We sell woodworking machines to home and small workshops in North America, and have nothing for straightening and squaring rough boards.
We need a six-inch jointer on its own cabinet stand.

1. Volume: 1,500 a year, at a works cost of US$550 or less.
2. Maker: a general machine shop with a jobbing foundry. Machining is three-axis, and nobody is available for hand scraping.
3. Boards up to 140 mm wide, with at least 1 m of table in all. The machine must fit a bay 1.4 m long.
4. Work surface 750 to 950 mm above the floor. The stand's walls take no more than 500 x 400 mm of floor.
5. Mass no more than 90 kg, for two people with a hand truck.
6. Everyday cuts up to 2.5 mm, with a positive stop against going deeper by accident. Rabbets 10 mm deep.
7. Knife marks no more than 0.5 mm apart at a feed of 6 m/min.
8. The table after the cutter can be set within 0.1 mm of the knives, and stays there when locked.
9. The fence supports a board at least 100 mm up, moves across the tables by at least 120 mm, and tilts 45 degrees each way from square, with repeatable settings at 45, 90 and 135 degrees. It holds against 70 N at its top edge beside the cutter.
10. 180 N pressed down on the far end of either table must not tip the machine.
11. The cutter is covered whenever no board is over it, in front of the fence and behind it, at every depth of cut.
12. Supply: 120 V, 60 Hz, earthed 15 A plug on a 20 A circuit. The switch cuts both supply lines and can be knocked off from the feeding position.
13. Chips leave through a standard 4-inch dust hose. The workshop is indoors, unheated and full of fine dust.

# The design

## What the cut asks for

Mark spacing sets the cutter's speed. At 6 m/min and 0.5 mm, the head must make 12,000 cuts a minute. Three knives at about 4,760 rpm make 14,300, so the marks lie 0.42 mm apart.

The outlet sets the power. If efficiency and power factor together come to about 0.5, a 750 W motor draws 12.5 A and a 1,100 W motor 18 A. I take 750 W. At 499 rad/s that is 1.5 N·m on the head, and I allow 3 N·m for starting and jams.

The other loads are 180 N on a table end and 70 N at the top of the fence. The program enters them with a margin, as 200 N and 80 N.

## Choices that shape the machine

| Question | Chosen | Alternative | Why it loses |
|---|---|---|---|
| How a table changes height | Dovetail ways sloping 30 degrees | Vertical slide | For a 10 mm rabbet, a lip 3 mm thick must stand 26 mm from the cutter's axis to miss the knives. On the slope it stands at 20 mm when level and 24 mm at a 2.5 mm cut. |
| | | Parallelogram on eccentric bushes | Eight bushes must be bored and set until the tables are parallel. |
| Setting the depth of cut | Lever and link | Screw | 10 mm of depth is 20 mm of slide, or over 11 turns of an M12 screw. |
| Setting the table after the cutter | M12 screw and handwheel | Lever | 0.1 mm of height would be a third of a degree of lever. On the wheel it is 41 degrees. |
| Cutter | Three straight knives | Head with carbide inserts | Dozens of inserts and milled seats do not suit the cost aim. |
| Drive | Belt from a motor in the cabinet | Motor coupled to the head | 3,450 rpm with three knives gives marks 0.58 mm apart. |

## Tables that slide past the knives

When level with the knives, each table ends 584 mm from the cutter's axis, so together they span 1,168 mm. With both run fully out they span 1,200 mm. The underside of each lip is parallel to its way, so it stays at least 2.8 mm outside the 66 mm cutting circle at every depth.

The infeed table drops 12.7 mm, which takes 25.4 mm of slide between two set screws. A swinging stop catches it at 2.5 mm and is lifted for rabbets. Its tooth has to be that close: 1.4 mm of slide later, the cut would be 3.2 mm. The front strip of the outfeed table lies 14 mm low, so the uncut part of a rabbeted board passes over it.

Mass decides the section. Each millimetre of top costs 0.75 kg per table (564 x 184 x 1 mm of iron), so the tops are 6 mm thick with skirts and ribs. The clamp spreads an open section, so a rib that reaches 56 mm below the surface ties the two sides together above the lock.

Without scraping, the ways need adjustable play. A 5 mm steel gib with two set screws takes it up, and a clamping lever between them locks the table.

## Cutterhead and drive

A knife weighs about 52 g and its centre runs at a radius of 27 mm, so it pulls outward with about 350 N (0.052 x 0.027 x 499²). The slots narrow outward by 8 degrees, and this pull tightens the wedge that holds the knife.

The belt runs outside the rear bearing, which carries 1.18 times the belt's pull (207.5 / 175.5 mm). It is a 6203, and the front one is a 6202. Both are sealed against dust. Their blocks stand in one slot milled through both walls of the base, so a single cut lines them up.

Pulleys of 87 and 63 mm give the speed. The motor's brackets have 50 mm slots for tensioning the belt.

## A fence that stands on its toe

The fence is 885 mm long and 125 mm high. It rides on a 30 mm ram with a rack, which a knob moves by 150 mm. It tilts on its own lower edge, guided by a hinged support, and two slotted brackets clamp it. Separate stops set 45, 90 and 135 degrees. Pointed pivot screws take out the play at the support.

Moments about the lower pivot give the brackets' load: 70 x 73 / (44 x cos 25°) is about 130 N, or 65 N for each clamp.

## Covering the cutter

A cast guard turns on a post in the infeed table's ledge. Its spring has 12 coils of 1.6 mm wire and gives about 0.52 N·m per turn. Half a turn of preload closes the guard with 0.26 N·m. Behind the fence, a sliding plate is drawn against the fence's back and follows it.

The guard's underside is 5 mm above the infeed table, so at full depth it would lie 7.7 mm below the knives' tips. For rabbets it therefore stands on a 10 mm spacer, which leaves 2.3 mm of air (5 + 10 - 12.7). At other times the spacer is kept on the post, between the spring barrel and the keeper screw. The post, the 35 mm stop pin and its 18 mm groove are long enough for both places.

The guard opens 135 degrees. At 110 degrees a board could reach only 10 mm beyond the knives (70 mm from them to the post, less 60 mm of guard). At 135 degrees it can reach 42 mm (70 - 28), and a wider swing would add nothing.

Dams in the base and ribs under the tables close the cutter's chamber. Chips fall onto a 45 degree chute that leads to the port.

## Materials and processes at 1,500 a year

| Pieces | Material | Process | What it asks of the shape |
|---|---|---|---|
| Tables, base, fence, fence bracket, mounting bracket, carriage, handwheel | Cast iron | Sand cast, machined; tables and fence ground | Draft, machining stock, open undersides |
| Guard | Aluminium A356 | Gravity die cast | Even 4 mm wall, 3 degree draft |
| Cabinet, chute, motor brackets, cover | Steel DC01, 1 to 2.5 mm | Cut or punched, bent and welded where needed, powder coated | Flat blanks, louvres clear of the bends |
| Cutterhead, ram, pinion | C45 | Turned, then milled or hobbed | Knife slots open at both ends |
| Knife and table gibs | C45 | Sawn from drawn flat | Stock sections |
| Pivot shaft, table screw, guard post, spacers | 11SMnPb30 | Turned | Plain steps |
| Lever rod | 42CrMo4 | Threaded, hardened and tempered | Plain bar |
| Blocks, lugs, links, stops, pointer, slotted brackets, hinge support | S235 | Sawn or laser cut, drilled in jigs; bearing blocks bored | Flat outlines |
| Pulleys, spring barrel and housing | Aluminium 6061-T6 | Turned | Round bodies |
| Rear guard, depth scale | Aluminium 5052-H32 | Laser cut | Flat |
| Dust port | ABS | Injection moulded | 2.5 mm wall, no undercut |
| Springs | Spring steel | Coiled | Simple ends |

## Bought parts

The main ones are the NEMA 56 motor, two-pole paddle switch with key, cords, belt, bearings, knives, clamping levers, handles, feet, shaft collars, keys and fasteners. The switch sits on the cabinet's front, on the infeed side.

## Order of assembly

1. Weld and coat the cabinet. Fit the feet, switch and motor.
2. Build the cutterhead with its bearings and blocks, and bolt it to the base.
3. Hang the screw and its blocks under the outfeed table. Slide on the tables with their gibs, and fit locks, lever and stops.
4. Fit the guard's spring and wind it half a turn.
5. Bolt the base to the cabinet, and fit the belt, rear cover and dust port.
6. Add the mounting bracket, carriage, ram and fence, and set the three tilt stops.
7. Drop in the guard, fit its spacer and keeper screw from below, set the outfeed table and test run.

## Check against the brief

| Need | Verdict |
|---|---|
| Works cost US$550 | Not costed. Straight knives, plain dovetails, flat sheet work and bought levers serve it, but quotes at 1,500 a year must be added up before release. |
| Three-axis machining, no scraping | Met: each way is milled on an angle plate, and gibs take up the play. |
| 140 mm boards; 1 m of table; 1.4 m bay | Met: 155 mm; 1,168 mm; 1,200 mm at most. |
| Height; floor space | Met: 826 mm; 446 x 343 mm. |
| Mass 90 kg | Not yet certain: 88.5 kg by calculation. I keep the tie ribs, because they hold the tables still under the locks. The cabinet's walls and chute are 1.2 mm sheet instead, as 1.5 mm would add 2.1 kg (0.91 m² x 0.3 mm of steel) and make 90.6 kg; the walls' stiffness is to be tested. That leaves 1.5 kg in hand (90 - 88.5), which must also carry the flaps, thicker gibs and wider ledge still to be modelled. It is less than the castings and motor may vary, so the motor's maker must confirm the 9.5 kg entered for it, and the first machine must be weighed. |
| 2.5 mm cuts with a stop; 10 mm rabbets | Depths met: the stop is at 2.5 mm, and full drop is 12.7 mm. Power isn't shown: 2.5 mm off a 140 mm board at 6 m/min is 35 cm³/s, for which 750 W gives 21 J/cm³. The feed that this allows in hardwood has to be worked out. |
| Marks 0.5 mm apart | Met: 0.42 mm. |
| Outfeed table within 0.1 mm | Setting met: 0.1 mm is 41 degrees of the handwheel. Holding is to be tested. |
| Fence height and travel | Met: 125 mm and 150 mm. |
| Fence tilt | Met with a condition: the fence must first come about 50 mm forward to reach 45 degrees. |
| Fence under 70 N | To be tested. |
| 180 N on a table end | Met for tipping: 180 N x 0.411 m = 74 N·m, against 169 N·m from the machine's weight over its feet. |
| Cutter covered at every depth | Missed in part: slits of up to about 10 mm remain behind the fence, and the one between the sliding plate and the infeed table grows to about 19 mm at full depth. In front, the guard covers the knives at every depth, with up to 10 mm of air under it when it stands on its spacer for a 5 mm cut. It must still come off for a rabbet in a board that reaches more than 42 mm beyond the knives; the widest board that passes is to be tested. Taking the guard off bares the knives, so its post must stand farther out on a wider ledge; how far is still to be settled. The sliding plate needs hinged flaps down to both tables and a nose that fills the fence's relief; their room at every tilt, and over the mounting bracket and through the carriage as the fence goes back, has to be worked out. |
| Supply and switch | Plug and switch met: an earthed 5-15P, and a two-pole 20 A paddle switch on the front. Running current missed as reckoned: 12.5 A, where the US electrical code allows 12 A on a 15 A receptacle. The motor's efficiency times power factor must be above 0.52 (750 / 120 / 12), not 0.5. Starting current is to be tested. |
| 4-inch hose; dust and damp | Hose met: the port is 101 mm outside. The bearings and switch box are closed against dust; the motor is totally enclosed (IP54) and fan cooled, and its sealing is to be tested. Damp in an unheated shop stays open: the table tops, ways and fence are bare iron, and the cutterhead, ram and pinion bare steel. They need a rust preventive that I have yet to choose. |

A trade-off and a hazard remain. The mounting bracket must come off to change the belt. The knife screws have no separate lock and rely on their clamping and the narrowing slot, so they must be checked whenever knives are set. As a slack screw could still let a knife fly, the gibs must be thick enough to jam in the slot before a knife can reach the tables, even with their screws run right in; that thickness and its tolerance have to be worked out, as the slot narrows by only 0.45 mm on the way (2.8 mm / cos 30° x tan 8°).

I have not yet modelled the sliding plate's flaps and nose, the thicker gibs or the guard's post farther out. All three hold up release.

design.py (build123d, millimetres) builds the pieces and their assembly, and ends with product, the parts list, where each made piece names the folder of its shop programs. Its other words: bodies: what moves as one, the first standing still; joins: how the copies of a body hold; joints: a tree, each at 0 in the pose drawn; stops: copies that meet at the end of a range; loops: pins that close a linkage; couples: gears, screws, belts and cables; followers: pushed along until they touch; springs: their two ends; cables: drawn only; order: each copy with the way it comes from, and how far; show: about six seconds of the product at work; along: threaded on before the wire is fixed; in_place: wound, tied or threaded where it sits; carries: the load of its use; yearly: how many are made in a year; spec: the ratings, loads, sizes and flows of such a product. Part 1 of 3:

FILE: design.py
"""Six-inch jointer on a cabinet stand."""
from functools import cache
from math import acos, asin, atan2, copysign, cos, degrees, hypot, pi, radians, sin, sqrt, tan

from build123d import *


# Castings and sheet
DRAFT, STOCK, FILLET, SHEET = 1, 2, 3, 1.2
PRESS = 0.02  # holes for dowel pins are reamed this much under
LEAN = tan(radians(DRAFT))

# Cabinet
CAB_X, CAB_FRONT, CAB_REAR, CAB_R = 223, -124, 219, 20
CAB_LOW, CAB_TOP, TOP_T = 12, 660, 2.5
CAB_HIGH, CAB_MID = CAB_TOP - TOP_T, (CAB_FRONT + CAB_REAR) / 2
LOUVRE_L, LOUVRE_W, LOUVRE_H = 144, 14, 6
LOUVRE_Z = [420 + 24 * k for k in range(5)]
SWITCH_X, SWITCH_Z, SWITCH_WINDOW, SWITCH_PITCH = 160, 566, (42, 76), 96
PORT_Z, PORT_MOUTH, PORT_FLANGE, PORT_PITCH = 432, (146, 122), (184, 160), (168, 144)
PORT_D, PORT_CONE, PORT_L, PORT_WALL = 101, 38, 80, 2.5  # takes a 4-inch dust hose
RETURN_X, COVER_X, COVER_T, COLLAR_H = 163, 188, 1, 1.3
COVER_SCREWS = [(s * 178, z) for s in (-1, 1) for z in (50, 335, 620)]
FLOOR_Z, FLOOR_T, VENT_X, VENT_L, VENT_W, VENTS = 20, 2, 45, 240, 8, 16
FEET = [(s * 195, CAB_MID + t * 143) for s in (-1, 1) for t in (-1, 1)]
FOOT_HOLE, FOOT_PILOT_H = 12.5, 1.15  # takes the centring collar of a DIN 929 M10 weld nut
GLAND_Y, GLAND_Z, EARTH_Z = 160, 520, 580
CORD_D = 9.3  # SJT 3 x 14 AWG, in an M16 gland that clamps 5 to 10
CHUTE_Y, CHUTE_X, CHUTE_DEPTH = 76, 68, 96
CHUTE_L = (CHUTE_X + CAB_X - SHEET) * sqrt(2)
RAIL_W, RAIL_D, RAIL_T, RAIL_SLOT = 44, 18, 2, 50

# Drive
HEAD_D, CUT_R, KNIFE_FRONT, KNIFE_REAR = 63.5, 33, -80, 75
KNIFE_W, KNIFE_T, HOOK, BEVEL = 16, 3, 30, 40
KNIFE_L, KNIFE_MID = KNIFE_REAR - KNIFE_FRONT, (KNIFE_REAR + KNIFE_FRONT) / 2
TIP_U, TIP_W = CUT_R * cos(radians(HOOK)), -CUT_R * sin(radians(HOOK))
SLOT_FLOOR, SLOT_BACK, SLOT_FRONT, SLOT_LEAN = 12, TIP_W - KNIFE_T, -0.5, 8
WEDGE_H, WEDGE_T, WEDGE_CHAMFER, WEDGE_SCREW_U = 14, 9, 2, 7
WEDGE_SCREWS, LIFTERS = (-60, -20, 20, 60), (-45, 45)
LIFTER_U, LIFTER_W, LIFTER_D = 4, -17, 5
JOURNAL_Y, BLOCK_Y, BLOCK_T, BLOCK_W, SEAT_Z = 82, 81, 16, 50, 754
FRONT_BEARING, REAR_BEARING = (15, 35, 11, 21.4), (17, 40, 12, 24.4)  # 6202 and 6203, sealed (2RS): bore, outside, width, inner ring
BELT_Y, HEAD_PULLEY_D, MOTOR_PULLEY_D = 120, 63, 87
GROOVE_W, GROOVE_DEPTH, GROOVE_ANGLE, BELT_H = 12.7, 12, 17, 8  # A section V-belt
RIM, HUB_END, HUB_D = 9, 23, 36
HEAD_SHAFT, MOTOR_SHAFT = (16, 5, 5, 10.3), (15.875, 4.76, 5.19, 10.1)  # DIN 6885 and NEMA 56: diameter, key, its seat, top of the hub's keyway
SHAFT_D, KEY_L, KEY_Z = HEAD_SHAFT[0], 28, 6
MOTOR_Z, MOTOR_FACE, MOTOR_L, MOTOR_D = 454, 100, 210, 150  # the height tensions the belt
MOTOR_FOOT, MOTOR_NOSE, MOTOR_BOLT_Y, MOTOR_BOLT_Z = 88.9, 47.8, (MOTOR_FACE - 146.1, MOTOR_FACE - 69.9), (-62, 62)  # NEMA 56 frame

# Base and ways; s runs up a way from its foot, n square to it
TABLE_Z, SLOPE, WAY_X, WAY_Z, WAY_TOP = 826, 30, 198, 705, 58
HEAD_Z, BLOCK_BOLT_Y = TABLE_Z - CUT_R, BLOCK_Y + BLOCK_T / 2
COS, SIN = cos(radians(SLOPE)), sin(radians(SLOPE))
BASE_Y, BASE_WALL, BULGE_Y, BULGE_X, SHELF_Z = 91, 6, 102, (60, 81), 766
NOTCHES = [(-168, -87, 7), (-53, 53, 15), (87, 168, 7)]
BASE_SCREWS = [(-183, 0), (183, -62), (183, 62)]
GABLE_X, GABLE_Y = (27, 62), (83.5, 99)  # walls that keep fingers from the ends of the knives
DOVE_FRONT, DOVE_REAR, DOVE_H, ROOF, PLAY = -73, 68, 12, 13, 0.05  # the tables' rear lip is the thicker, as the lock spreads it
FLANK = tan(radians(30))  # 60 degree dovetails
GIB_L, GIB_W, GIB_T, GIB_S, GIB_N, GIB_PITCH, DIMPLE_D = 150, 10, 5, 72, 6.5, 62, 8.5
GIB_TIP = DOVE_REAR + GIB_N * FLANK - 1
RAIL_FRONT, RAIL_REAR = DOVE_FRONT + PLAY, DOVE_REAR - GIB_T * hypot(1, FLANK) - PLAY
CHANNEL_Y, DECK, DECK_UNDER, DECK_W, DECK_S = (-63, 52), -12, -19, 63, 117
DAM_X, RIB_X, RIB_Y, RIB_N = 90, (63.5, 66), 57, 15  # a dam on each deck and a rib under each table shut the cutter's chamber against chips and hands
SEAT_W = BLOCK_W + 2 * PLAY  # one slot, milled through both walls, sets the two bearing blocks in line
SPOT_D, SPOT_Z = 20, 677.5  # seats of the bearing blocks' bolts, and holes under them for a socket
TABLE_STRIP, TABLE_STRIP_N, BASE_STRIP, BASE_STRIP_N, STRIP_S, STRIP_R = 86.5, 20, 87.5, -26, 110, 10

# Tables
TABLE_X, TABLE_Y, LIP_X, BAND, SLAB, SKIRT_Y, SKIRT_WALL, CHEEK_Y = 584, 92, 20, 13, 6, 90, 6, 71
END_DEPTH, HEEL_S, HEEL_N, CHEEK_S, RABBET = 29, -4, 57, 182, 14
TIE_X, TIE_DEPTH = (131, 133.5), 56  # a deep rib over the lock ties the cheeks together
SCREEN_S, SCREEN_Y = 198, 82  # outside the knives the cheeks run on to the bearing blocks
LEDGE_X, LEDGE_Y, LEDGE_T, BRIDGE_X = (-118, 102), (-184, -103), 30, 52
DEPTH, FULL_DEPTH, PLANING_DEPTH = 1.5, 12.7, 2.5  # as set, for rabbets, and at the depth stop
INFEED_RANGE = (-DEPTH / SIN, (FULL_DEPTH - DEPTH) / SIN)
OUTFEED_RANGE = (-12, 3)
STOP_L, STOP_GAP, STOP_LOW, STOP_HIGH, STOP_T, STOP_BOLT_N, STOP_PITCH = 76, 44, -24, 29, 12, -12, 36
STOP_PIN_D, STOP_PIN_N, STOP_ROOM_S, STOP_ROOM_N = 10, 22, 142, 32
STOP_S, STOP_REACH = GIB_S - FULL_DEPTH / SIN / 2, (FULL_DEPTH / SIN + STOP_PIN_D) / 2

# Infeed lever, depth stop and scale
PIVOT_X, PIVOT_Z, PIVOT_D, PIVOT_END, CLIP_Y, PIVOT_FLAT = 197, -73, 12, 94, 90.3, 5
LEVER_ANGLE, ROD_DROP, ROD_START, ROD_L, ROD_THREAD, GRIP_L = 12, 16, -4, 260, (38, 28), 80
CRANK, CRANK_X, CRANK_Z, CRANK_T = 36, (-12, 18), (-46, 12), 25
ANCHOR_S, ANCHOR_L, ANCHOR_H, ANCHOR_PIN, ANCHOR_PITCH = 90, 50, 30, 20, 32
LINK_W, LINK_T, SHOULDER_D, SHOULDER_L = 16, 5, 8, 6
CATCH_S, CATCH_N, CATCH_T, CATCH_R, CATCH_PIN, LIFT_PIN = 104, 20, 3, 10, (40, -27.5), (30, 18)
SPACER_FOOT, SPACER_FOOT_D, SPACER_L, SPACER_D, SPACER_BORE, POINTER_L = 2.5, 16, 5.9, 10, 6.5, 32
SCALE_L, SCALE_W, SCALE_S, SCALE_N, TICKS = 40, 12, 90, -17.5, 9

# Outfeed screw
SCREW_N, POST_W, POST_T, POST_PITCH, PAD_N = 52, 56, 20, 36, 92
THRUST_S, COLLAR_L, SCREW_TIP, WHEEL_S, WHEEL_BORE, WHEEL_FLAT = -5, 12, 80, -42, 10, 4
NUT_S = THRUST_S + POST_T + PLAY + COLLAR_L + OUTFEED_RANGE[1]
WHEEL_R, WHEEL_RIM, WHEEL_HUB, WHEEL_HUB_D, WHEEL_PLANE = 38, 7, 26, 26, 18

# Guard, about its post
GUARD_AT, GUARD_GAP, GUARD_H, GUARD_WALL, GUARD_DRAFT, GUARD_OPEN = (74, -150), 5, 23, 4, 3, 135
GUARD_PLAN = [(-138, 225, 6), (-130, 62, 14), (6, -34, 24), (98, 61, 66), (57, 163, 175), (-50, 225, 220)]  # its edge spirals in from the nose, so that fence and board both push it open
SKIRT_STEP = ((-150, -72), (0, 60), 6)
BOSS_D, BOSS_Z, POST_D, POST_TOP, POST_LOW = 54, -45, 12, 18, -102
GUARD_LIFT, GUARD_LIFT_D = 10, 22  # a spacer that raises the guard for rabbets, and is otherwise kept under the spring barrel
CUP_D, CUP_BORE, CUP_DEPTH, CUP_H, CUP_PCD, HOUSING_D, HOUSING_T = 30, 24, 28, 37, 44, 53, 6  # the spring barrel and its housing
LIP_R, LIP_T, CUP_PLAY, DRIVE_D, DRIVE_Z = 17, 3, 0.3, 3, -32.5  # the barrel's lip, and its cross pin in the post's slit
NOTCH_R, NOTCH_W, NOTCH_H, WIND_PIN_R, WIND_PIN_TURN = 16, 5, 3.3, 15.5, 230  # a pin in a notch of the lip keeps the spring wound while the guard is off
SLIT_W, SLIT_TOP, KEEPER_Z, KEEPER_TURN = DRIVE_D + 0.2, -74, -96, -80
WIRE, COIL_R, COILS, COIL_PITCH, LEG_R, LEG_Z, LEG_L = 1.6, 10, 12, 1.8, 2.4, -71, 7
TRACK_R, TRACK_W, TRACK_DEPTH, TRACK_START = 18, 10, 18, 95  # the guard's stop pin runs in this groove of the ledge

# Fence; heights from the table
FENCE_X, FENCE_H, FENCE_T, FENCE_PLATE, TOE, FENCE_TRAVEL = (-500, 385), 125, 28, 6, 3, 150
BEVEL_EDGE = ((-1.4, TOE - 1.4), (FENCE_T - TOE + 1, FENCE_T))  # (height, depth): the back of the toe clears the table at 135 degrees
HEEL_X, HEEL_H, HEEL_T, RELIEF_X, RELIEF_H = 44, 32, 22, 26, 10  # over the knives the toe and its bevel are raised
TILT, OVERRUN, HANDLE_AT = 45, 2, (130, 96)  # the slots run on past the stop screws
CONE_D, CONE_PILOT = 7, 3  # seats of the pointed pivot screws
LUG_X, LUG_W, LUG_T, LUG_SEAT, PIN_V, PIN_H, PIN_D = 68.5, 16, 20, 18, 28, (52, 96), 8
LUG_SCREW_H = (66, 82)
SUPPORT_L, SUPPORT_T, SUPPORT_H, SUPPORT_BAR, ARM_W, ARM_T = 50, 15, 30, (-34, -19), 20, 10
YOKE_X, YOKE_Y, YOKE_H, YOKE_LUG, YOKE_STEP = 50, (171, 205), (14, 92), 14, (193, 76)
BOLT_Y, BOLT_H, RAM_SET_Y, FLAP_X, FLAP_L, FLAP_W, FLAP_GAP, FLAP_PIN = 181, 60, 184, 30, 42, 16, 0.15, 5
RAM_D, RAM_H, RAM_END, RAM_FLAT, GUIDE_Y, GUIDE_W = 30, 35, 422, 12, 222, 8.2
MODULE, TEETH, PINION_Y, PINION_H, PINION_FACE, PINION_NECK, KNOB_BORE, KNOB_H = 1, 20, 255, 28, 14, 10, 10, 17
RACK_X = RAM_D / 2 - MODULE
PINION_X, PINION_D = RACK_X + MODULE * TEETH / 2, MODULE * (TEETH + 2)
RACK_GAPS = [PINION_Y + k * pi * MODULE for k in range(-3, 52)]
CARRIAGE_X, CARRIAGE_Y, CARRIAGE_FOOT, CARRIAGE_TOP, CARRIAGE_BOSS, CARRIAGE_SCREW_X, BARREL_X, PINION_BOSS_D = 70, (207, 277), 16, 54, 58, 57, 24, 40
HOOD_Y, HOOD_TOP, HOOD_LOW, HOOD_X, HOOD_ROOM, HOOD_BACK, HOOD_FLANGE, HOOD_T = 101, 832, 663, 49, 38, 148, 78, 12
HOOD_SCREWS = [(s * 64, z) for s in (-1, 1) for z in (692, 742)]
HOOD_PINS, HOOD_PIN_D, HOOD_ROOF = [(s * 64, 717) for s in (-1, 1)], 6, 4.5
SHIELD_X, SHIELD_END, SHIELD_T, SHIELD_H = 42, 405, 4, HOOD_TOP - TABLE_Z + PLAY  # the rear guard slides on the mounting bracket
SHIELD_RANGE, SHIELD_SLOT, HOOK_AT, HOOK_D = (-39, 12), 8, (-28, 188), 4  # a spring in its slot draws it against the fence at every tilt
KEEP_AT = (-HOOK_AT[0], HOOK_AT[1])  # a pin in a second slot ends its travel
PULL_D, PULL_WIRE, PULL_L, PULL_H = 6.5, 0.7, 135, 10  # that spring
PIN_Y = KNIFE_REAR + PIN_V
SUPPORT_ANGLE = degrees(asin((PIN_H[0] - SUPPORT_H) / SUPPORT_L))
SUPPORT_Y = PIN_Y + SUPPORT_L * cos(radians(SUPPORT_ANGLE))
ARM_ANGLE = degrees(atan2(PIN_H[1] - BOLT_H, BOLT_Y - PIN_Y))
FLAP_H = YOKE_STEP[1] + FLAP_W / 2
TAB_Y = (YOKE_STEP[0] - 33, YOKE_STEP[0] - 23)

PITCH = {3: 0.5, 4: 0.7, 5: 0.8, 6: 1, 8: 1.25, 10: 1.5, 12: 1.75}
X, Y, Z = Vector(1, 0, 0), Vector(0, 1, 0), Vector(0, 0, 1)
CUT = Mode.SUBTRACT


# ---- Places and plain features

def at(point, axis=Z, x=None):
    return Plane(point, x_dir=x, z_dir=axis).location


def on_way(side, s=0, y=0, n=0, z0=0):
    """A place on the infeed (side 1) or outfeed way (-1), for a piece whose origin is z0 above the floor."""
    return Pos(side * WAY_X, 0, WAY_Z - z0) * Rot(0, side * SLOPE, 0) * Pos(-side * s, y, n)


def way_xz(side, s, n, z0=0):
    p = on_way(side, s, 0, n, z0).position
    return p.X, p.Z


def on_front(x, z, half, z_half, lean):
    """A place on the drafted front of a casting that is half wide at z_half; its x points down the infeed way."""
    return Pos(x, -half + abs(z - z_half) * LEAN, z) * Rot(90 + lean * DRAFT, 0, 0) * Rot(0, 0, -SLOPE)


def block(x, y, z):
    return Solid.make_box(*(abs(b - a) for a, b in (x, y, z)), Plane((min(x), min(y), min(z))))


def outline(corners):
    """A face from corners (x, y) or (x, y, radius)."""
    with BuildSketch() as sketch:
        Polygon(*[c[:2] for c in corners], align=None)
        for c in corners:
            if len(c) > 2:
                fillet(sketch.vertices().sort_by_distance(c[:2])[0], c[2])
    return sketch.face()


def prism(plane, corners, start, end):
    with BuildPart() as part:
        extrude(plane.offset(start) * outline(corners), end - start, dir=plane.z_dir)
    return part.part


def drafted(plan, z0, z1, draft=DRAFT):
    """A plan that narrows from z0 to z1."""
    with BuildPart() as part:
        with BuildSketch(Plane((0, 0, z0), X, Z * (z1 - z0))):
            add(plan if z1 > z0 else plan.rotate(Axis.X, 180))
        extrude(amount=abs(z1 - z0), taper=draft)
    return part.part


def pad(x, y, z0, z1, r=5):
    return drafted(outline([(x[0], y[0], r), (x[1], y[0], r), (x[1], y[1], r), (x[0], y[1], r)]), z0, z1)


def pocket(x, y, z0, z1, r=5):
    """A cast hollow, filleted at its floor z1."""
    room = pad(x, y, z0, z1, r + FILLET)
    return room.fillet(FILLET, room.edges().group_by(Axis.Z)[-1 if z1 > z0 else 0])


def boss(x, y, d, z0, z1):
    return Solid.make_cone(d / 2, d / 2 - abs(z1 - z0) * LEAN * 1.5, abs(z1 - z0), Plane((x, y, z0), z_dir=Z * (z1 - z0)))


def turned(profile):
    """A profile of (radius, z) revolved about z."""
    with BuildPart() as part:
        revolve(Plane.XZ * outline(profile), Axis.Z)
    return part.part


def rod(d, z0, z1):
    return Solid.make_cylinder(d / 2, abs(z1 - z0), Plane((0, 0, min(z0, z1))))


def both(v):
    return -v, v


def drill(holes):
    """Cuts holes (place, kind, d, depth) along the place's -z. Under a thread the core hole runs on for two pitches; a cone is countersunk."""
    for place, kind, d, depth in holes:
        core, end = (d - PITCH[d], depth + 2 * PITCH[d]) if kind == "tap" else (d, depth)
        step = [(d / 2, -depth), (core / 2, -depth)] if kind == "tap" else []
        mouth = [(CONE_D / 2 + 0.4, 0.4), (d / 2, (d - CONE_D) / 2)] if kind == "cone" else [(d / 2, 0.4)]
        add(place * turned([(0, 0.4), *mouth, *step, (core / 2, -end), (0, -end - 0.3 * core)]), mode=CUT)


# ---- Cabinet

SWITCH_SCREWS = [(SWITCH_X, SWITCH_Z + z) for z in both(SWITCH_PITCH / 2)]
PORT_SCREWS = [(y, PORT_Z + z) for y in both(PORT_PITCH[0] / 2) for z in both(PORT_PITCH[1] / 2)]
SWITCH_SEATS = [at((x, CAB_FRONT, z), -Y) for x, z in SWITCH_SCREWS]
PORT_SEATS = [at((-CAB_X, y, z), -X) for y, z in PORT_SCREWS]
COVER_SEATS = [at((x, CAB_REAR, z), Y) for x, z in COVER_SCREWS]
GLAND_AT, EARTH_AT = at((CAB_X, GLAND_Y, GLAND_Z), X), at((CAB_X, GLAND_Y, EARTH_Z), -X)


def cabinet_plan(inset=0):
    return outline([(x, y, CAB_R - inset) for x, y in ((inset - CAB_X, CAB_FRONT + inset), (CAB_X - inset, CAB_FRONT + inset), (CAB_X - inset, CAB_REAR - inset), (inset - CAB_X, CAB_REAR - inset))])


def louvre(rise):
    """A hood that opens downward, standing on a wall that is rise thick."""
    half, low = LOUVRE_L / 2, -SHEET - 1
    with BuildPart() as hood:
        add(prism(Plane.XZ, [(-half, low), (half, low), (half, rise), (half - LOUVRE_H, rise + LOUVRE_H), (LOUVRE_H - half, rise + LOUVRE_H), (-half, rise)], *both(LOUVRE_W / 2)))
        add(prism(Plane.YZ, [(-LOUVRE_W / 2, low), (LOUVRE_W / 2, low), (LOUVRE_W / 2, rise), (-LOUVRE_W / 2, rise + LOUVRE_H)], *both(half)), mode=Mode.INTERSECT)
    return hood.part


def make_cabinet_shell():
    with BuildPart() as shell:
        extrude(Pos(0, 0, CAB_LOW) * (cabinet_plan() - cabinet_plan(SHEET)), CAB_HIGH - CAB_LOW, dir=Z)
        add(block(both(RETURN_X), (0, CAB_REAR), (0, CAB_TOP)), mode=CUT)
        with Locations(*[at((0, CAB_FRONT, z), -Y, X) for z in LOUVRE_Z]):
            add(louvre(0))
            add(louvre(-SHEET), mode=CUT)
        with Locations(at((SWITCH_X, CAB_FRONT, SWITCH_Z), -Y, X)):
            Box(*SWITCH_WINDOW, 10, mode=CUT)
        with Locations(at((-CAB_X, 0, PORT_Z), -X, Y)):
            Box(*PORT_MOUTH, 10, mode=CUT)
        for seats, d in ((SWITCH_SEATS, 4), (PORT_SEATS + COVER_SEATS, 5)):  # drawn and tapped collars
            with Locations(*seats):
                add(rod(d + SHEET, 0, -SHEET - COLLAR_H))
                Cylinder(d / 2, 10, mode=CUT)
        for place, d in ((GLAND_AT, 16.4), (EARTH_AT, 5)):
            add(place * rod(d, -5, 5), mode=CUT)
    return shell.part

def make_cabinet_top():
    with BuildPart() as top:
        with BuildSketch():
            add(cabinet_plan())
            RectangleRounded(2 * CHUTE_X - 6, 2 * CHUTE_Y - 6, 4, mode=CUT)
            with Locations((0, BELT_Y + 4)):
                RectangleRounded(2 * HOOD_ROOM + 6, 40, 4, mode=CUT)
            with Locations(*BASE_SCREWS):
                Circle(5.5, mode=CUT)
            with GridLocations(0, 2 * BLOCK_BOLT_Y, 1, 2):
                Circle(SPOT_D / 2, mode=CUT)
        extrude(amount=TOP_T)
    return top.part


def make_cabinet_floor():
    with BuildPart() as floor:
        with BuildSketch():
            add(cabinet_plan(SHEET + 0.02))  # the open-backed shell is drawn tight round it for welding
            with Locations((-VENT_X, CAB_MID)), GridLocations(0, 2 * VENT_W, 1, VENTS):  # for the motor's air, too narrow for a finger
                SlotOverall(VENT_L, VENT_W, mode=CUT)
            with Locations(*FEET):
                Circle(FOOT_HOLE / 2, mode=CUT)
        extrude(amount=FLOOR_T)
    return floor.part


def channel(width, depth, t, length):
    """A bent U along x, its web on z = 0."""
    w = width / 2
    return prism(Plane.YZ, [(-w, depth), (-w, 0, 2 * t), (w, 0, 2 * t), (w, depth), (w - t, depth), (w - t, t, t), (t - w, t, t), (t - w, depth)], 0, length)


def make_chute():
    with BuildPart() as chute:
        add(channel(2 * CHUTE_Y, CHUTE_DEPTH, SHEET, CHUTE_L))
        square = 2 * SHEET  # the ends are square across the bends, and mitred above them
        add(prism(Plane.XZ, [(square, 0), (CHUTE_L - square, 0), (CHUTE_L - square, square), (CHUTE_L - CHUTE_DEPTH, CHUTE_DEPTH), (CHUTE_DEPTH, CHUTE_DEPTH), (square, square)], *both(CHUTE_Y)), mode=Mode.INTERSECT)
    return chute.part


def make_chute_lid():
    with BuildPart() as lid:
        Box(CHUTE_L - 2 * (CHUTE_DEPTH + SHEET), 2 * CHUTE_Y, SHEET, align=(Align.CENTER, Align.CENTER, Align.MIN))
    return lid.part

RAIL_L = CAB_HIGH - FLOOR_Z - FLOOR_T
RAIL_SLOTS = [MOTOR_Z + z - FLOOR_Z - FLOOR_T for z in MOTOR_BOLT_Z]


def make_motor_bracket():
    with BuildPart() as bracket:
        add(channel(RAIL_W, RAIL_D, RAIL_T, RAIL_L))
        with BuildSketch():
            with Locations(*[(x, 0) for x in RAIL_SLOTS]):
                SlotOverall(RAIL_SLOT, 9)
        extrude(amount=RAIL_T, mode=CUT)
    return bracket.part


def make_rear_cover():
    with BuildPart() as cover:
        with BuildSketch():
            with Locations((0, (CAB_LOW + CAB_HIGH) / 2)):
                RectangleRounded(2 * COVER_X, CAB_HIGH - CAB_LOW, 5)
            with Locations(*COVER_SCREWS):
                Circle(3, mode=CUT)
        extrude(amount=COVER_T)
    return cover.part


def funnel(wall):
    """The dust port's outside (wall = PORT_WALL) or its passage (0)."""
    r = PORT_D / 2 - PORT_WALL + wall
    with BuildPart() as body:
        with BuildSketch(Plane.XY.offset(wall)):
            RectangleRounded(PORT_MOUTH[0] + 2 * wall, PORT_MOUTH[1] + 2 * wall, 10 + wall)
        with BuildSketch(Plane.XY.offset(PORT_CONE + wall / 2)):
            Circle(r)
        loft()
        add(turned([(0, PORT_CONE + wall / 2), (r, PORT_CONE + wall / 2), (r - 0.7, PORT_L), (0, PORT_L)]))
    return body.part


def make_dust_port():
    with BuildPart() as port:
        add(pad(both(PORT_FLANGE[0] / 2), both(PORT_FLANGE[1] / 2), 0, PORT_WALL, 8))
        add(funnel(PORT_WALL))
        add(funnel(0), mode=CUT)
        with GridLocations(*PORT_PITCH, 2, 2):
            Cylinder(2.75, 10, mode=CUT)
    return port.part


# ---- Cutterhead and drive

HEAD_END = BELT_Y + HUB_END
SLOTS = [Rot(0, 0, 120 * k) for k in range(3)]
WEDGE_HOLES = [(Pos(WEDGE_SCREW_U, WEDGE_T, z) * Rot(0, 0, -SLOT_LEAN) * Rot(-90, 0, 0), "tap", 6, WEDGE_T + 4) for z in WEDGE_SCREWS]
PULLEY_HOLES = [(at((HUB_D / 2, 0, (RIM + HUB_END) / 2), X), "tap", 6, 14)]


def head_profile(stock=0):
    """The journals are ground, 0.01 over the bearings' bores."""
    front, rear, nose = FRONT_BEARING[0] / 2 + 0.005 + stock, REAR_BEARING[0] / 2 + 0.005 + stock, -JOURNAL_Y - FRONT_BEARING[2]
    r, end, step = HEAD_D / 2, SHAFT_D / 2 - 0.01, JOURNAL_Y + REAR_BEARING[2] + 1
    return [(0, nose), (front - 0.7, nose), (front, nose + 0.7), (front, -JOURNAL_Y), (10, -JOURNAL_Y), (10, KNIFE_FRONT), (r, KNIFE_FRONT), (r, KNIFE_REAR), (11.5, KNIFE_REAR),
            (11.5, JOURNAL_Y), (rear, JOURNAL_Y), (rear, step), (end, step + 1), (end, HEAD_END - 1), (end - 1, HEAD_END), (0, HEAD_END)]


def shaft_key(d, width, seat, top):
    with BuildPart() as key:
        with BuildSketch(Plane.YZ.offset(seat)):
            SlotOverall(KEY_L, width, rotation=90)
        extrude(amount=width)
    return key.part


def make_cutterhead():
    with BuildPart() as head:
        add(turned(head_profile()))
        top = HEAD_D / 2 + 1
        slot = [(SLOT_FLOOR, SLOT_BACK), (top, SLOT_BACK), (top, SLOT_FRONT - (top - SLOT_FLOOR) * tan(radians(SLOT_LEAN))), (SLOT_FLOOR, SLOT_FRONT)]
        for turn in SLOTS:  # each slot narrows outward
            add(turn * prism(Plane.XY, slot, KNIFE_FRONT, KNIFE_REAR), mode=CUT)
            for z in LIFTERS:
                add(turn * at((0, LIFTER_W, KNIFE_MID + z), X) * rod(LIFTER_D, LIFTER_U, SLOT_FLOOR + 1), mode=CUT)
        add(Pos(0, 0, BELT_Y + KEY_Z) * shaft_key(*HEAD_SHAFT), mode=CUT)
    return head.part


def make_knife():
    with BuildPart() as knife:
        add(prism(Plane.YZ, [(0, 0), (KNIFE_W, 0), (KNIFE_W, KNIFE_T), (KNIFE_T / tan(radians(BEVEL)), KNIFE_T)], *both(KNIFE_L / 2)))
    return knife.part


def make_knife_gib():
    with BuildPart() as gib:
        add(block((0, WEDGE_H), (0, WEDGE_T), both(KNIFE_L / 2)))
        chamfer(gib.edges().filter_by(Axis.Z).group_by(Axis.X)[-1].sort_by(Axis.Y)[-1], WEDGE_CHAMFER)  # chip breaker
        drill(WEDGE_HOLES)
    return gib.part


LIFTER_L = TIP_U - KNIFE_W - LIFTER_U


def make_knife_spring():
    with BuildPart() as spring:
        add(rod(LIFTER_D - 0.5, 0, LIFTER_L))
        Cylinder(LIFTER_D / 2 - 0.75, 3 * LIFTER_L, mode=CUT)
    return spring.part


BLOCK_LOW, SEAT_PLAY, SEAT_LEAD, END_FLOAT = HEAD_Z - SEAT_Z, 0.02, 0.5, 0.1  # the outer rings slide into H7 seats, with room for the head to grow
BLOCK_HOLE = (at((0, -BLOCK_LOW, -BLOCK_T / 2), -Y), "tap", 8, 12.5)
FRONT_BLOCK, REAR_BLOCK = (FRONT_BEARING, 20, 29, 13.5), (REAR_BEARING, 24, 33, BLOCK_T)  # bearing, top, relief diameter and depth


def bearing_seat(bearing):
    """Its radius and its floor."""
    return (bearing[1] + SEAT_PLAY) / 2, BLOCK_Y - JOURNAL_Y - bearing[2] - END_FLOAT / 2


def bearing_block(bearing, top, relief, deep):
    r, floor = bearing_seat(bearing)
    with BuildPart() as housing:
        add(block(both(BLOCK_W / 2), (-BLOCK_LOW, top), (-BLOCK_T, 0)))
        add(turned([(0, 0), (r + SEAT_LEAD, 0), (r, -SEAT_LEAD), (r, floor), (relief / 2, floor), (relief / 2, -deep), (0, -deep)]), mode=CUT)
        drill([BLOCK_HOLE])
    return housing.part


def make_front_bearing_block():
    return bearing_block(*FRONT_BLOCK)


def make_rear_bearing_block():
    return bearing_block(*REAR_BLOCK)


def vee(depth):
    return GROOVE_W / 2 - depth * tan(radians(GROOVE_ANGLE))


def pulley(d, bore, key, seat, top):
    r, root = d / 2, d / 2 - GROOVE_DEPTH
    with BuildPart() as wheel:
        add(turned([(bore / 2, -RIM), (r - 0.5, -RIM), (r, 0.5 - RIM), (r, -vee(0)), (root, -vee(GROOVE_DEPTH)), (root, vee(GROOVE_DEPTH)), (r, vee(0)),
                    (r, RIM), (HUB_D / 2, RIM), (HUB_D / 2, HUB_END - 1), (HUB_D / 2 - 1, HUB_END), (bore / 2, HUB_END)]))
        add(block((0, top), both(key / 2), (-RIM, HUB_END)), mode=CUT)
        drill(PULLEY_HOLES)
    return wheel.part


def make_head_pulley():
    return pulley(HEAD_PULLEY_D, *HEAD_SHAFT)


def make_motor_pulley():
    return pulley(MOTOR_PULLEY_D, *MOTOR_SHAFT)


# ---- Base; its origin is on the cabinet top

INFEED_SHIFT = Pos(DEPTH / SIN * COS, 0, -DEPTH)
STOP_BOLTS = [on_way(1, STOP_S + s, BASE_STRIP, STOP_BOLT_N) * Rot(-90, 0, 0) for s in both(STOP_PITCH / 2)]
DECK_BOLTS = [*(on_way(1, ANCHOR_S + s, 0, DECK_UNDER) * Rot(180, 0, 0) for s in both(ANCHOR_PITCH / 2)),
              *(on_way(-1, NUT_S + POST_T / 2, y, DECK_UNDER) * Rot(180, 0, 0) for y in both(POST_PITCH / 2))]
TOOLING_HOLES = [(x, y) for x in both(140) for y in both(44)]  # screws through them hold the casting on the mill
BLOCK_BOLTS = [at((0, y, SPOT_Z), -Z) for y in both(BLOCK_BOLT_Y)]
CATCH_PIN_AT = on_front(*way_xz(1, CATCH_S - DEPTH / SIN - CATCH_PIN[0], CATCH_N + CATCH_PIN[1]), BASE_Y, CAB_TOP - STOCK, -1)
SCALE_AT = on_front(*way_xz(1, SCALE_S, SCALE_N), BASE_Y, CAB_TOP - STOCK, -1)
BASE_HOLES = [(Pos(0, 0, -CAB_TOP) * place, *sizes) for places, sizes in (
    ([at((x, y, CAB_TOP), -Z) for x, y in BASE_SCREWS], ("tap", 10, 18)), (BLOCK_BOLTS, ("drill", 9, SEAT_Z - SPOT_Z + 1)), (DECK_BOLTS, ("drill", 9, 9)),
    (STOP_BOLTS, ("tap", 8, 16)), ([at((x, HOOD_Y, z), Y) for x, z in HOOD_SCREWS], ("tap", 8, 21)), ([CATCH_PIN_AT], ("ream", PIN_D - PRESS, 17)),
    ([at((x, HOOD_Y, z), Y) for x, z in HOOD_PINS], ("ream", HOOD_PIN_D + 0.1, 12))) for place in places]


def ramps(n, middle, edge):
    """All that lies under both ways at n; between them it ends at the height middle."""
    side = [(x, WAY_Z - CAB_TOP + n / COS + (WAY_X - x) * SIN / COS) for x in (WAY_X + 2, edge)] + [(edge - 1, middle - CAB_TOP)]
    return prism(Plane.XZ, [(WAY_X + 2, -10), *side, *[(-x, z) for x, z in side[::-1]], (-WAY_X - 2, -10)], -120, 120)


def base_hollow():
    """The room under the decks, and the notches in the foot."""
    with BuildPart() as hollow:
        add(pad(both(WAY_X - BASE_WALL), both(BASE_Y - BASE_WALL), -STOCK, 150) & ramps(DECK_UNDER, SHELF_Z + 3, WAY_TOP + 4))
        fillet(hollow.edges().filter_by(lambda edge: edge.geom_type == GeomType.LINE and abs(abs((edge % 0).Z) - SIN) < 0.01), FILLET)
        add(pad(both(DAM_X - 4), CHANNEL_Y, 60, 150) & ramps(DOVE_H - BASE_WALL - 1, HEAD_Z, WAY_TOP - 8))  # inside the dams
        for s in (-1, 1):  # ribs round the bolts of the bearing blocks
            add(pad(both(14), sorted((s * BLOCK_Y, s * BASE_Y)), SHELF_Z - CAB_TOP, 0, 3), mode=CUT)
        for x, y in BASE_SCREWS:
            add(boss(x, y, 27, 60, -STOCK), mode=CUT)
        for x0, x1, z in NOTCHES:
            add(prism(Plane.XZ, [(x0 - 0.5, -STOCK), (x1 + 0.5, -STOCK), (x1, z), (x0, z)], -120, 120) & pad(both(WAY_X), both(120), -STOCK, 20))
    return hollow.part


def base_casting():
    shelf, high = SHELF_Z - CAB_TOP, 150
    with BuildPart() as raw:
        add(pad(both(WAY_X), both(BASE_Y), -STOCK, high, 6) & ramps(STOCK, SHELF_Z, WAY_TOP))
        add(pad(both(WAY_X - 1), (RAIL_FRONT - 11, RAIL_REAR + 11), 20, high) & ramps(DOVE_H + STOCK, SHELF_Z - 2, WAY_TOP + 1))
        for side in (1, -1):  # the channel between the rails
            x, z = way_xz(side, -20, DECK + STOCK, CAB_TOP)
            section = outline([(CHANNEL_Y[0] - 1, z + 40), *[(y, z, FILLET) for y in CHANNEL_Y], (CHANNEL_Y[1] + 1, z + 40)])
            trough = extrude(Plane.YZ.offset(x) * section, 190, dir=(-side * COS, 0, SIN), mode=Mode.PRIVATE)
            add(trough - pad(both(DAM_X), both(BASE_Y), 90, 200), mode=CUT)
        add(drafted(outline([(-BULGE_X[1] - 21, 11 - BASE_Y), (-BULGE_X[0], -BULGE_Y), (BULGE_X[0], -BULGE_Y), (BULGE_X[1] + 21, 11 - BASE_Y), (BULGE_X[1] + 21, -70), (-BULGE_X[1] - 21, -70)]), -STOCK, shelf) & ramps(-3, SHELF_Z, WAY_TOP + 3))
        add(pad(both(HOOD_FLANGE + 1), (70, HOOD_Y + STOCK + 1.5), -STOCK, shelf, 4))
        for sx in (-1, 1):
            for sy in (-1, 1):
                add(pad(sorted(sx * x for x in GABLE_X), sorted(sy * y for y in GABLE_Y), shelf - 1, high, 3) & ramps(-3, SHELF_Z, LIP_X))
        add(base_hollow(), mode=CUT)
    return raw.part


def along_way(side, section, s0, s1, z0):
    return on_way(side, z0=z0) * prism(Plane.YZ, section, *sorted((-side * s0, -side * s1)))


def make_base():
    high, s0, s1 = 30, -40, 200
    with BuildPart() as base:
        add(base_casting())
        add(block(both(250), both(120), (-5, 0)), mode=CUT)
        add(block(both(100), (HOOD_Y, 120), (0, 120)), mode=CUT)
        add(block(both(SEAT_W / 2), both(120), (SEAT_Z - CAB_TOP, 120)), mode=CUT)
        for side in (1, -1):
            add(along_way(side, [(-110, 0), (RAIL_FRONT, 0), (RAIL_FRONT - DOVE_H * FLANK, DOVE_H), (RAIL_REAR + DOVE_H * FLANK, DOVE_H), (RAIL_REAR, 0), (110, 0), (110, high), (-110, high)], s0, s1, CAB_TOP), mode=CUT)
            with BuildSketch(Plane(on_way(side, 0, 0, DECK, CAB_TOP))):
                RectangleRounded(2 * DECK_S, DECK_W, STRIP_R)
            extrude(amount=high, mode=CUT)
        with BuildSketch(Plane(on_way(1, 0, BASE_STRIP + STRIP_R, BASE_STRIP_N, CAB_TOP))):  # seat of the stop block
            SlotCenterToCenter(2 * STRIP_S, 2 * STRIP_R)
        extrude(amount=high, mode=CUT)
        with Locations(*TOOLING_HOLES):
            add(rod(8, 0, 120), mode=CUT)
        with GridLocations(0, 2 * BLOCK_BOLT_Y, 1, 2):
            add(rod(SPOT_D, 0, SPOT_Z - CAB_TOP), mode=CUT)
        drill(BASE_HOLES)
    return base.part


# ---- Tables; their origin is on the top, over the cutterhead

def gib_seats(side):
    return [on_way(side, GIB_S + s, TABLE_STRIP, GIB_N, TABLE_Z) * Rot(-90, 0, 0) for s in (-GIB_PITCH, 0, GIB_PITCH)]


def gib_holes(side):
    return [(place, "tap", d, 20) for place, d in zip(gib_seats(side), (6, 8, 6))]


CATCH_AT = on_front(*way_xz(1, CATCH_S, CATCH_N, TABLE_Z), SKIRT_Y, -BAND, 1)
CUP_AT = Pos(*GUARD_AT, BOSS_Z)
CUP_SEATS = [Rot(0, 0, a) * at((CUP_PCD / 2, 0, 0), -Z) for a in (-30, 90, 210)]
SPRING_AT = Pos(*GUARD_AT, LEG_Z) * Rot(0, 0, KEEPER_TURN)
SPRING_TIP, SPRING_FOOT = Pos(COIL_R, -LEG_R, COILS * COIL_PITCH + LEG_R + LEG_L), Pos(COIL_R, LEG_R, -LEG_R - LEG_L)
WIND_PIN_AT = CUP_AT * Rot(0, 0, KEEPER_TURN + WIND_PIN_TURN) * at((WIND_PIN_R, 0, 0), -Z)
STOP_PIN_AT = on_way(1, GIB_S, TABLE_STRIP, STOP_PIN_N, TABLE_Z) * Rot(-90, 0, 0)
TRACK = (TRACK_START - 4, TRACK_START + GUARD_OPEN - degrees(2 * asin((TRACK_W - PIN_D) / 4 / TRACK_R)))  # the fence stops the closed guard, the groove's end the open one
PAD_BOLTS = [on_way(-1, THRUST_S + POST_T / 2, y, PAD_N, TABLE_Z) * Rot(180, 0, 0) for y in both(POST_PITCH / 2)]
OUTFEED_HOLES = gib_holes(-1) + [(place, "tap", 8, 15) for place in PAD_BOLTS]
INFEED_HOLES = gib_holes(1) + [(at((PIVOT_X, s * SKIRT_Y, PIVOT_Z), Y * s), "ream", PIVOT_D, 24) for s in (-1, 1)] + [
    (CATCH_AT, "tap", 6, 11), (CATCH_AT * Pos(*LIFT_PIN), "ream", 4 - PRESS / 2, 9), (STOP_PIN_AT, "ream", STOP_PIN_D - PRESS, 19), (Pos(*GUARD_AT), "ream", POST_D, 2 - BOSS_Z),
    (at((*tuple((SPRING_AT * SPRING_TIP).position)[:2], BOSS_Z), -Z), "drill", 2.5, 8), (WIND_PIN_AT, "drill", DRIVE_D, 8), *[(CUP_AT * place, "tap", 3, 8) for place in CUP_SEATS]]

def table_casting(side):
    def span(a, b):
        return sorted((side * a, side * b))
    heel, knee, low = way_xz(side, HEEL_S, HEEL_N, TABLE_Z), way_xz(side, SCREEN_S - 6, -STOCK, TABLE_Z), -130
    inner = TABLE_X - 4 - SKIRT_WALL
    with BuildPart() as raw:
        add(pad(span(LIP_X, TABLE_X - 3), both(SKIRT_Y), -BAND, low, 6))
        add(prism(Plane.XZ, [(side * TABLE_X, 0), (side * TABLE_X, -END_DEPTH), heel, way_xz(side, HEEL_S, -STOCK, TABLE_Z), knee, (knee[0] - side, 0)], -100, 100), mode=Mode.INTERSECT)
        add(pad(span(LIP_X, TABLE_X), both(TABLE_Y), STOCK, -BAND, 4))
        for x in ((LIP_X + 5, RIB_X[0]), (RIB_X[1], TIE_X[0]), (TIE_X[1], inner - 20)):  # the ribs stand between these
            add(pocket(span(*x), both(CHEEK_Y), low, -SLAB), mode=CUT)
        add(pocket(span(TIE_X[0] - 30, TIE_X[1] + 30), both(CHEEK_Y), low, -TIE_DEPTH), mode=CUT)
        add(along_way(side, [(-RIB_Y - 1, -10), (RIB_Y + 1, -10), (RIB_Y - 2, RIB_N), (2 - RIB_Y, RIB_N)], DECK_S, CHEEK_S, TABLE_Z), mode=CUT)
        add(pocket(span(abs(heel[0]) + 2, inner + 1), both(SKIRT_Y - SKIRT_WALL + 1), low, -SLAB), mode=CUT)
        if side > 0:  # rabbeting ledge, with the boss for the guard
            (x0, x1), (y0, y1) = LEDGE_X, LEDGE_Y
            add(drafted(outline([(x0, y1, 5), (x0, y0, 22), (x1, y0, 28), (x1, -CHEEK_Y - 4), (BRIDGE_X, -CHEEK_Y - 4), (BRIDGE_X, y1, 3)]), STOCK, -LEDGE_T))
            add(pocket((x0 + SKIRT_WALL, BRIDGE_X - 8), (y0 + SKIRT_WALL, y1 - SKIRT_WALL), -LEDGE_T, -SLAB, 12), mode=CUT)
            add(boss(*GUARD_AT, BOSS_D, -LEDGE_T, BOSS_Z))
        else:  # a rib under the rabbet, and the pad for the thrust block
            add(pad(span(abs(heel[0]) - 5, inner + 4), (-SKIRT_Y + 3, KNIFE_FRONT + SLAB), -SLAB + 1, -RABBET - SLAB, 3))
            x = way_xz(side, THRUST_S + POST_T / 2, PAD_N)[0]
            add(pad((x - 15, x + 15), both(POST_W / 2 + 3), -SLAB, -70) - along_way(side, [(-50, 0), (50, 0), (50, PAD_N - STOCK), (-50, PAD_N - STOCK)], -60, 60, TABLE_Z))
    return raw.part


def table(side):
    with BuildPart() as top:
        add(table_casting(side))
        add(block(both(600), both(200), (0, 5)), mode=CUT)
        y = TABLE_Y + 2
        add(along_way(side, [(-y, -5), (y, -5), (y, TABLE_STRIP_N), (TABLE_STRIP, TABLE_STRIP_N), (TABLE_STRIP, 0), (DOVE_REAR, 0), (DOVE_REAR + ROOF * FLANK, ROOF),
                             (DOVE_FRONT - ROOF * FLANK, ROOF), (DOVE_FRONT, 0), (-y, 0)], -20, 240, TABLE_Z), mode=CUT)
        add(along_way(side, [(-y, -5), (y, -5), (y, ROOF), (-y, ROOF)], SCREEN_S, 240, TABLE_Z), mode=CUT)
        with BuildSketch(Plane(on_way(side, CHEEK_S + 20, 0, ROOF, TABLE_Z))):  # room for the knives
            RectangleRounded(40, 2 * SCREEN_Y, STRIP_R)
        extrude(amount=-20, mode=CUT)
        if side > 0:
            with BuildSketch(Plane(on_way(1, 0, TABLE_STRIP + STRIP_R, STOP_ROOM_N, TABLE_Z))):  # room for the stop block
                SlotCenterToCenter(2 * STOP_ROOM_S, 2 * STRIP_R)
            extrude(amount=-20, mode=CUT)
            with BuildSketch():
                SlotArc(CenterArc(GUARD_AT, TRACK_R, TRACK[0], TRACK[1] - TRACK[0], mode=Mode.PRIVATE), TRACK_W)
            extrude(amount=-TRACK_DEPTH, mode=CUT)
        else:
            add(block((-600, 0), (-100, KNIFE_FRONT), (-RABBET, 0)), mode=CUT)
            add(along_way(side, [(-50, 50), (50, 50), (50, PAD_N), (-50, PAD_N)], -30, 40, TABLE_Z), mode=CUT)
        drill(INFEED_HOLES if side > 0 else OUTFEED_HOLES)
    return top.part


def make_infeed_table():
    return table(1)


def make_outfeed_table():
    return table(-1)


GIB_AT = Pos(0, DOVE_REAR + GIB_N * FLANK - GIB_T / 2 * hypot(1, FLANK), GIB_N) * Rot(-30, 0, 0)
GIB_DIMPLES = [GIB_AT.inverse() * at((x, GIB_TIP, GIB_N), Y) for x in (-GIB_PITCH, 0, GIB_PITCH)]


def make_table_gib():
    with BuildPart() as gib:
        Box(GIB_L, GIB_T, GIB_W)
        with Locations(*GIB_DIMPLES):
            add(rod(DIMPLE_D, 0, 10), mode=CUT)
    return gib.part


STOP_HOLES = [(at((s * STOP_L / 2, STOP_PIN_N, STOP_T / 2), X * s), "tap", 6, 19) for s in (-1, 1)] + [(Pos(x, STOP_BOLT_N, STOP_T), "drill", 9, 14) for x in both(STOP_PITCH / 2)]


def make_stop_block():
    a, b = STOP_L / 2, STOP_GAP / 2
    with BuildPart() as stop:
        add(prism(Plane.XY, [(-a, STOP_LOW, 4), (a, STOP_LOW, 4), (a, STOP_HIGH, 2), (b, STOP_HIGH, 2), (b, -1, 3), (-b, -1, 3), (-b, STOP_HIGH, 2), (-a, STOP_HIGH, 2)], 0, STOP_T))
        drill(STOP_HOLES)
    return stop.part


# ---- Infeed lever, depth stop and scale

INFEED_AT, OUTFEED_AT = Pos(0, 0, TABLE_Z) * INFEED_SHIFT, Pos(0, 0, TABLE_Z)
LEVER_AT = INFEED_AT * Pos(PIVOT_X, 0, PIVOT_Z) * Rot(0, LEVER_ANGLE, 0)
ANCHOR_AT = on_way(1, ANCHOR_S, 0, DECK)
CRANK_PIN, ANCHOR_EYE = at((0, CRANK_T / 2, -CRANK), Y), at((0, CRANK_T / 2, ANCHOR_PIN), Y)
LINK_WAY = (ANCHOR_AT * ANCHOR_EYE).position - (LEVER_AT * CRANK_PIN).position
CRANK_HOLES = [(at((0, CRANK_T / 2, 0), Y), "ream", PIVOT_D, CRANK_T + 2), (at((CRANK_X[1], 0, -ROD_DROP), X), "tap", 12, 34), (at((CRANK_X[1], 0, 0), X), "tap", 6, 16), (CRANK_PIN, "tap", 6, 14)]
ANCHOR_HOLES = [(ANCHOR_EYE, "tap", 6, 14), *[(at((x, 0, 0), -Z), "tap", 8, 16) for x in both(ANCHOR_PITCH / 2)]]
CLIP_GROOVES = [(s * CLIP_Y, s * (CLIP_Y + 1.15)) for s in (-1, 1)]  # for DIN 6799 clips, size 9


def make_lever_block():
    with BuildPart() as crank:
        add(block(CRANK_X, both(CRANK_T / 2), CRANK_Z))
        drill(CRANK_HOLES)
    return crank.part


def make_link_bracket():
    with BuildPart() as anchor:
        add(block(both(ANCHOR_L / 2), both(CRANK_T / 2), (0, ANCHOR_H)))
        drill(ANCHOR_HOLES)
    return anchor.part


def pin_profile(d, z0, z1, edge=1):
    return [(0, z0), (d / 2 - edge, z0), (d / 2, z0 + edge), (d / 2, z1 - edge), (d / 2 - edge, z1), (0, z1)]


PIVOT_PROFILE = pin_profile(PIVOT_D - PLAY, -PIVOT_END, PIVOT_END, 0.5)
ROD_PROFILE = pin_profile(12, 0, ROD_L, 1.2)  # M12 at both ends


def make_pivot_shaft():
    with BuildPart() as shaft:
        add(turned(PIVOT_PROFILE))
        for z0, z1 in CLIP_GROOVES:
            add(rod(PIVOT_D + 2, z0, z1) - rod(9, z0, z1), mode=CUT)
        add(block((PIVOT_FLAT, PIVOT_D), both(PIVOT_D), both(5)), mode=CUT)
    return shaft.part


def make_lever_rod():
    return turned(ROD_PROFILE)


def make_link():
    with BuildPart() as link:
        with BuildSketch():
            SlotCenterToCenter(LINK_WAY.length, LINK_W)
            with GridLocations(LINK_WAY.length, 0, 2, 1):
                Circle(SHOULDER_D / 2 + 0.1, mode=CUT)
        extrude(amount=LINK_T)
    return link.part


CATCH_REST = CATCH_PIN[1] + PIN_D / 2 + 0.1
CATCH_TOOTH = hypot(CATCH_PIN[0] - (PLANING_DEPTH - DEPTH) / SIN, CATCH_PIN[1]) - PIN_D / 2  # an arc about the pivot, so that it lifts with the table resting on it
CATCH_NOSE = 49


def make_depth_stop():
    with BuildPart() as catch:
        with BuildSketch():
            Circle(CATCH_R)
            add(outline([(0, CATCH_R), (-4, -8), (CATCH_NOSE / 2, CATCH_REST), (CATCH_NOSE - 4, CATCH_REST, 2), (CATCH_NOSE, 0, 3)]))
            add(outline([(0, 0), (-4, -8), (22, CATCH_REST - 7, 1), (CATCH_NOSE, CATCH_REST - 7)]) & Circle(CATCH_TOOTH, mode=Mode.PRIVATE))
            Circle(SPACER_D / 2 + 0.1, mode=CUT)
        extrude(amount=CATCH_T)
    return catch.part


SPACER_PROFILE = [(SPACER_BORE / 2, 0), (SPACER_FOOT_D / 2, 0), (SPACER_FOOT_D / 2, SPACER_FOOT), (SPACER_D / 2, SPACER_FOOT), (SPACER_D / 2, SPACER_L), (SPACER_BORE / 2, SPACER_L)]


def make_spacer():
    return turned(SPACER_PROFILE)


def make_pointer():
    with BuildPart() as pointer:
        with BuildSketch():
            Circle(7)
            add(outline([(-3, 0), (-3, 7 - POINTER_L), (0, -POINTER_L, 0.5), (3, 7 - POINTER_L), (3, 0)]))
            Circle(SPACER_BORE / 2, mode=CUT)
        extrude(amount=SHEET)
    return pointer.part


SCALE_TICKS = [(SCALE_S - CATCH_S + k * FULL_DEPTH / SIN / (TICKS - 1), 1 if k % 2 else -2) for k in range(TICKS)]  # sixteenths of an inch of depth


def make_depth_scale():
    with BuildPart() as plate:
        with BuildSketch():
            RectangleRounded(SCALE_L, SCALE_W, 2)
        extrude(amount=1)
        for x, y in SCALE_TICKS:
            add(block((x - 0.1, x + 0.1), (y, SCALE_W / 2 - 1), (0.7, 1)), mode=CUT)
    return plate.part


# ---- Outfeed screw

SCREW_AT = on_way(-1, 0, 0, SCREW_N) * Rot(0, 90, 0)  # z runs up the way
THRUST_H, NUT_H = PAD_N - SCREW_N + 12, SCREW_N - DECK + 12
THRUST_HOLES = [(at((POST_T / 2, 0, 12), X), "ream", 12, POST_T + 2), *[(at((0, y, 0), -Z), "drill", 9, THRUST_H + 1) for y in both(POST_PITCH / 2)]]
NUT_HOLES = [(at((POST_T / 2, 0, NUT_H - 12), X), "tap", 12, POST_T + 4), *[(at((0, y, 0), -Z), "tap", 8, 16) for y in both(POST_PITCH / 2)]]
SCREW_END, THREAD_S = WHEEL_S - WHEEL_HUB + 1, THRUST_S + POST_T + 8
SCREW_PROFILE = [(0, SCREW_END), (WHEEL_BORE / 2 - 0.7, SCREW_END), (WHEEL_BORE / 2 - 0.01, SCREW_END + 0.7), (WHEEL_BORE / 2 - 0.01, WHEEL_S), (8, WHEEL_S), (8, THRUST_S - PLAY),
                 (5.98, THRUST_S - PLAY), (5.98, SCREW_TIP - 1.2), (4.8, SCREW_TIP), (0, SCREW_TIP)]
WHEEL_SET, HANDLE_R = 6, WHEEL_R - 4
WHEEL_HOLES = [(at((WHEEL_HUB_D / 2, 0, WHEEL_SET), X), "tap", 6, 12), (Pos(HANDLE_R, 0, WHEEL_HUB), "tap", 6, 18)]


def post(height, holes):
    with BuildPart() as upright:
        add(block(both(POST_T / 2), both(POST_W / 2), (0, height)))
        drill(holes)
    return upright.part


def make_thrust_block():
    return post(THRUST_H, THRUST_HOLES)


def make_nut_block():
    return post(NUT_H, NUT_HOLES)


def make_table_screw():
    with BuildPart() as screw:
        add(turned(SCREW_PROFILE))
        add(block((-WHEEL_FLAT, -WHEEL_BORE), both(WHEEL_BORE), (WHEEL_S - WHEEL_SET - 4, WHEEL_S - WHEEL_SET + 4)), mode=CUT)
    return screw.part
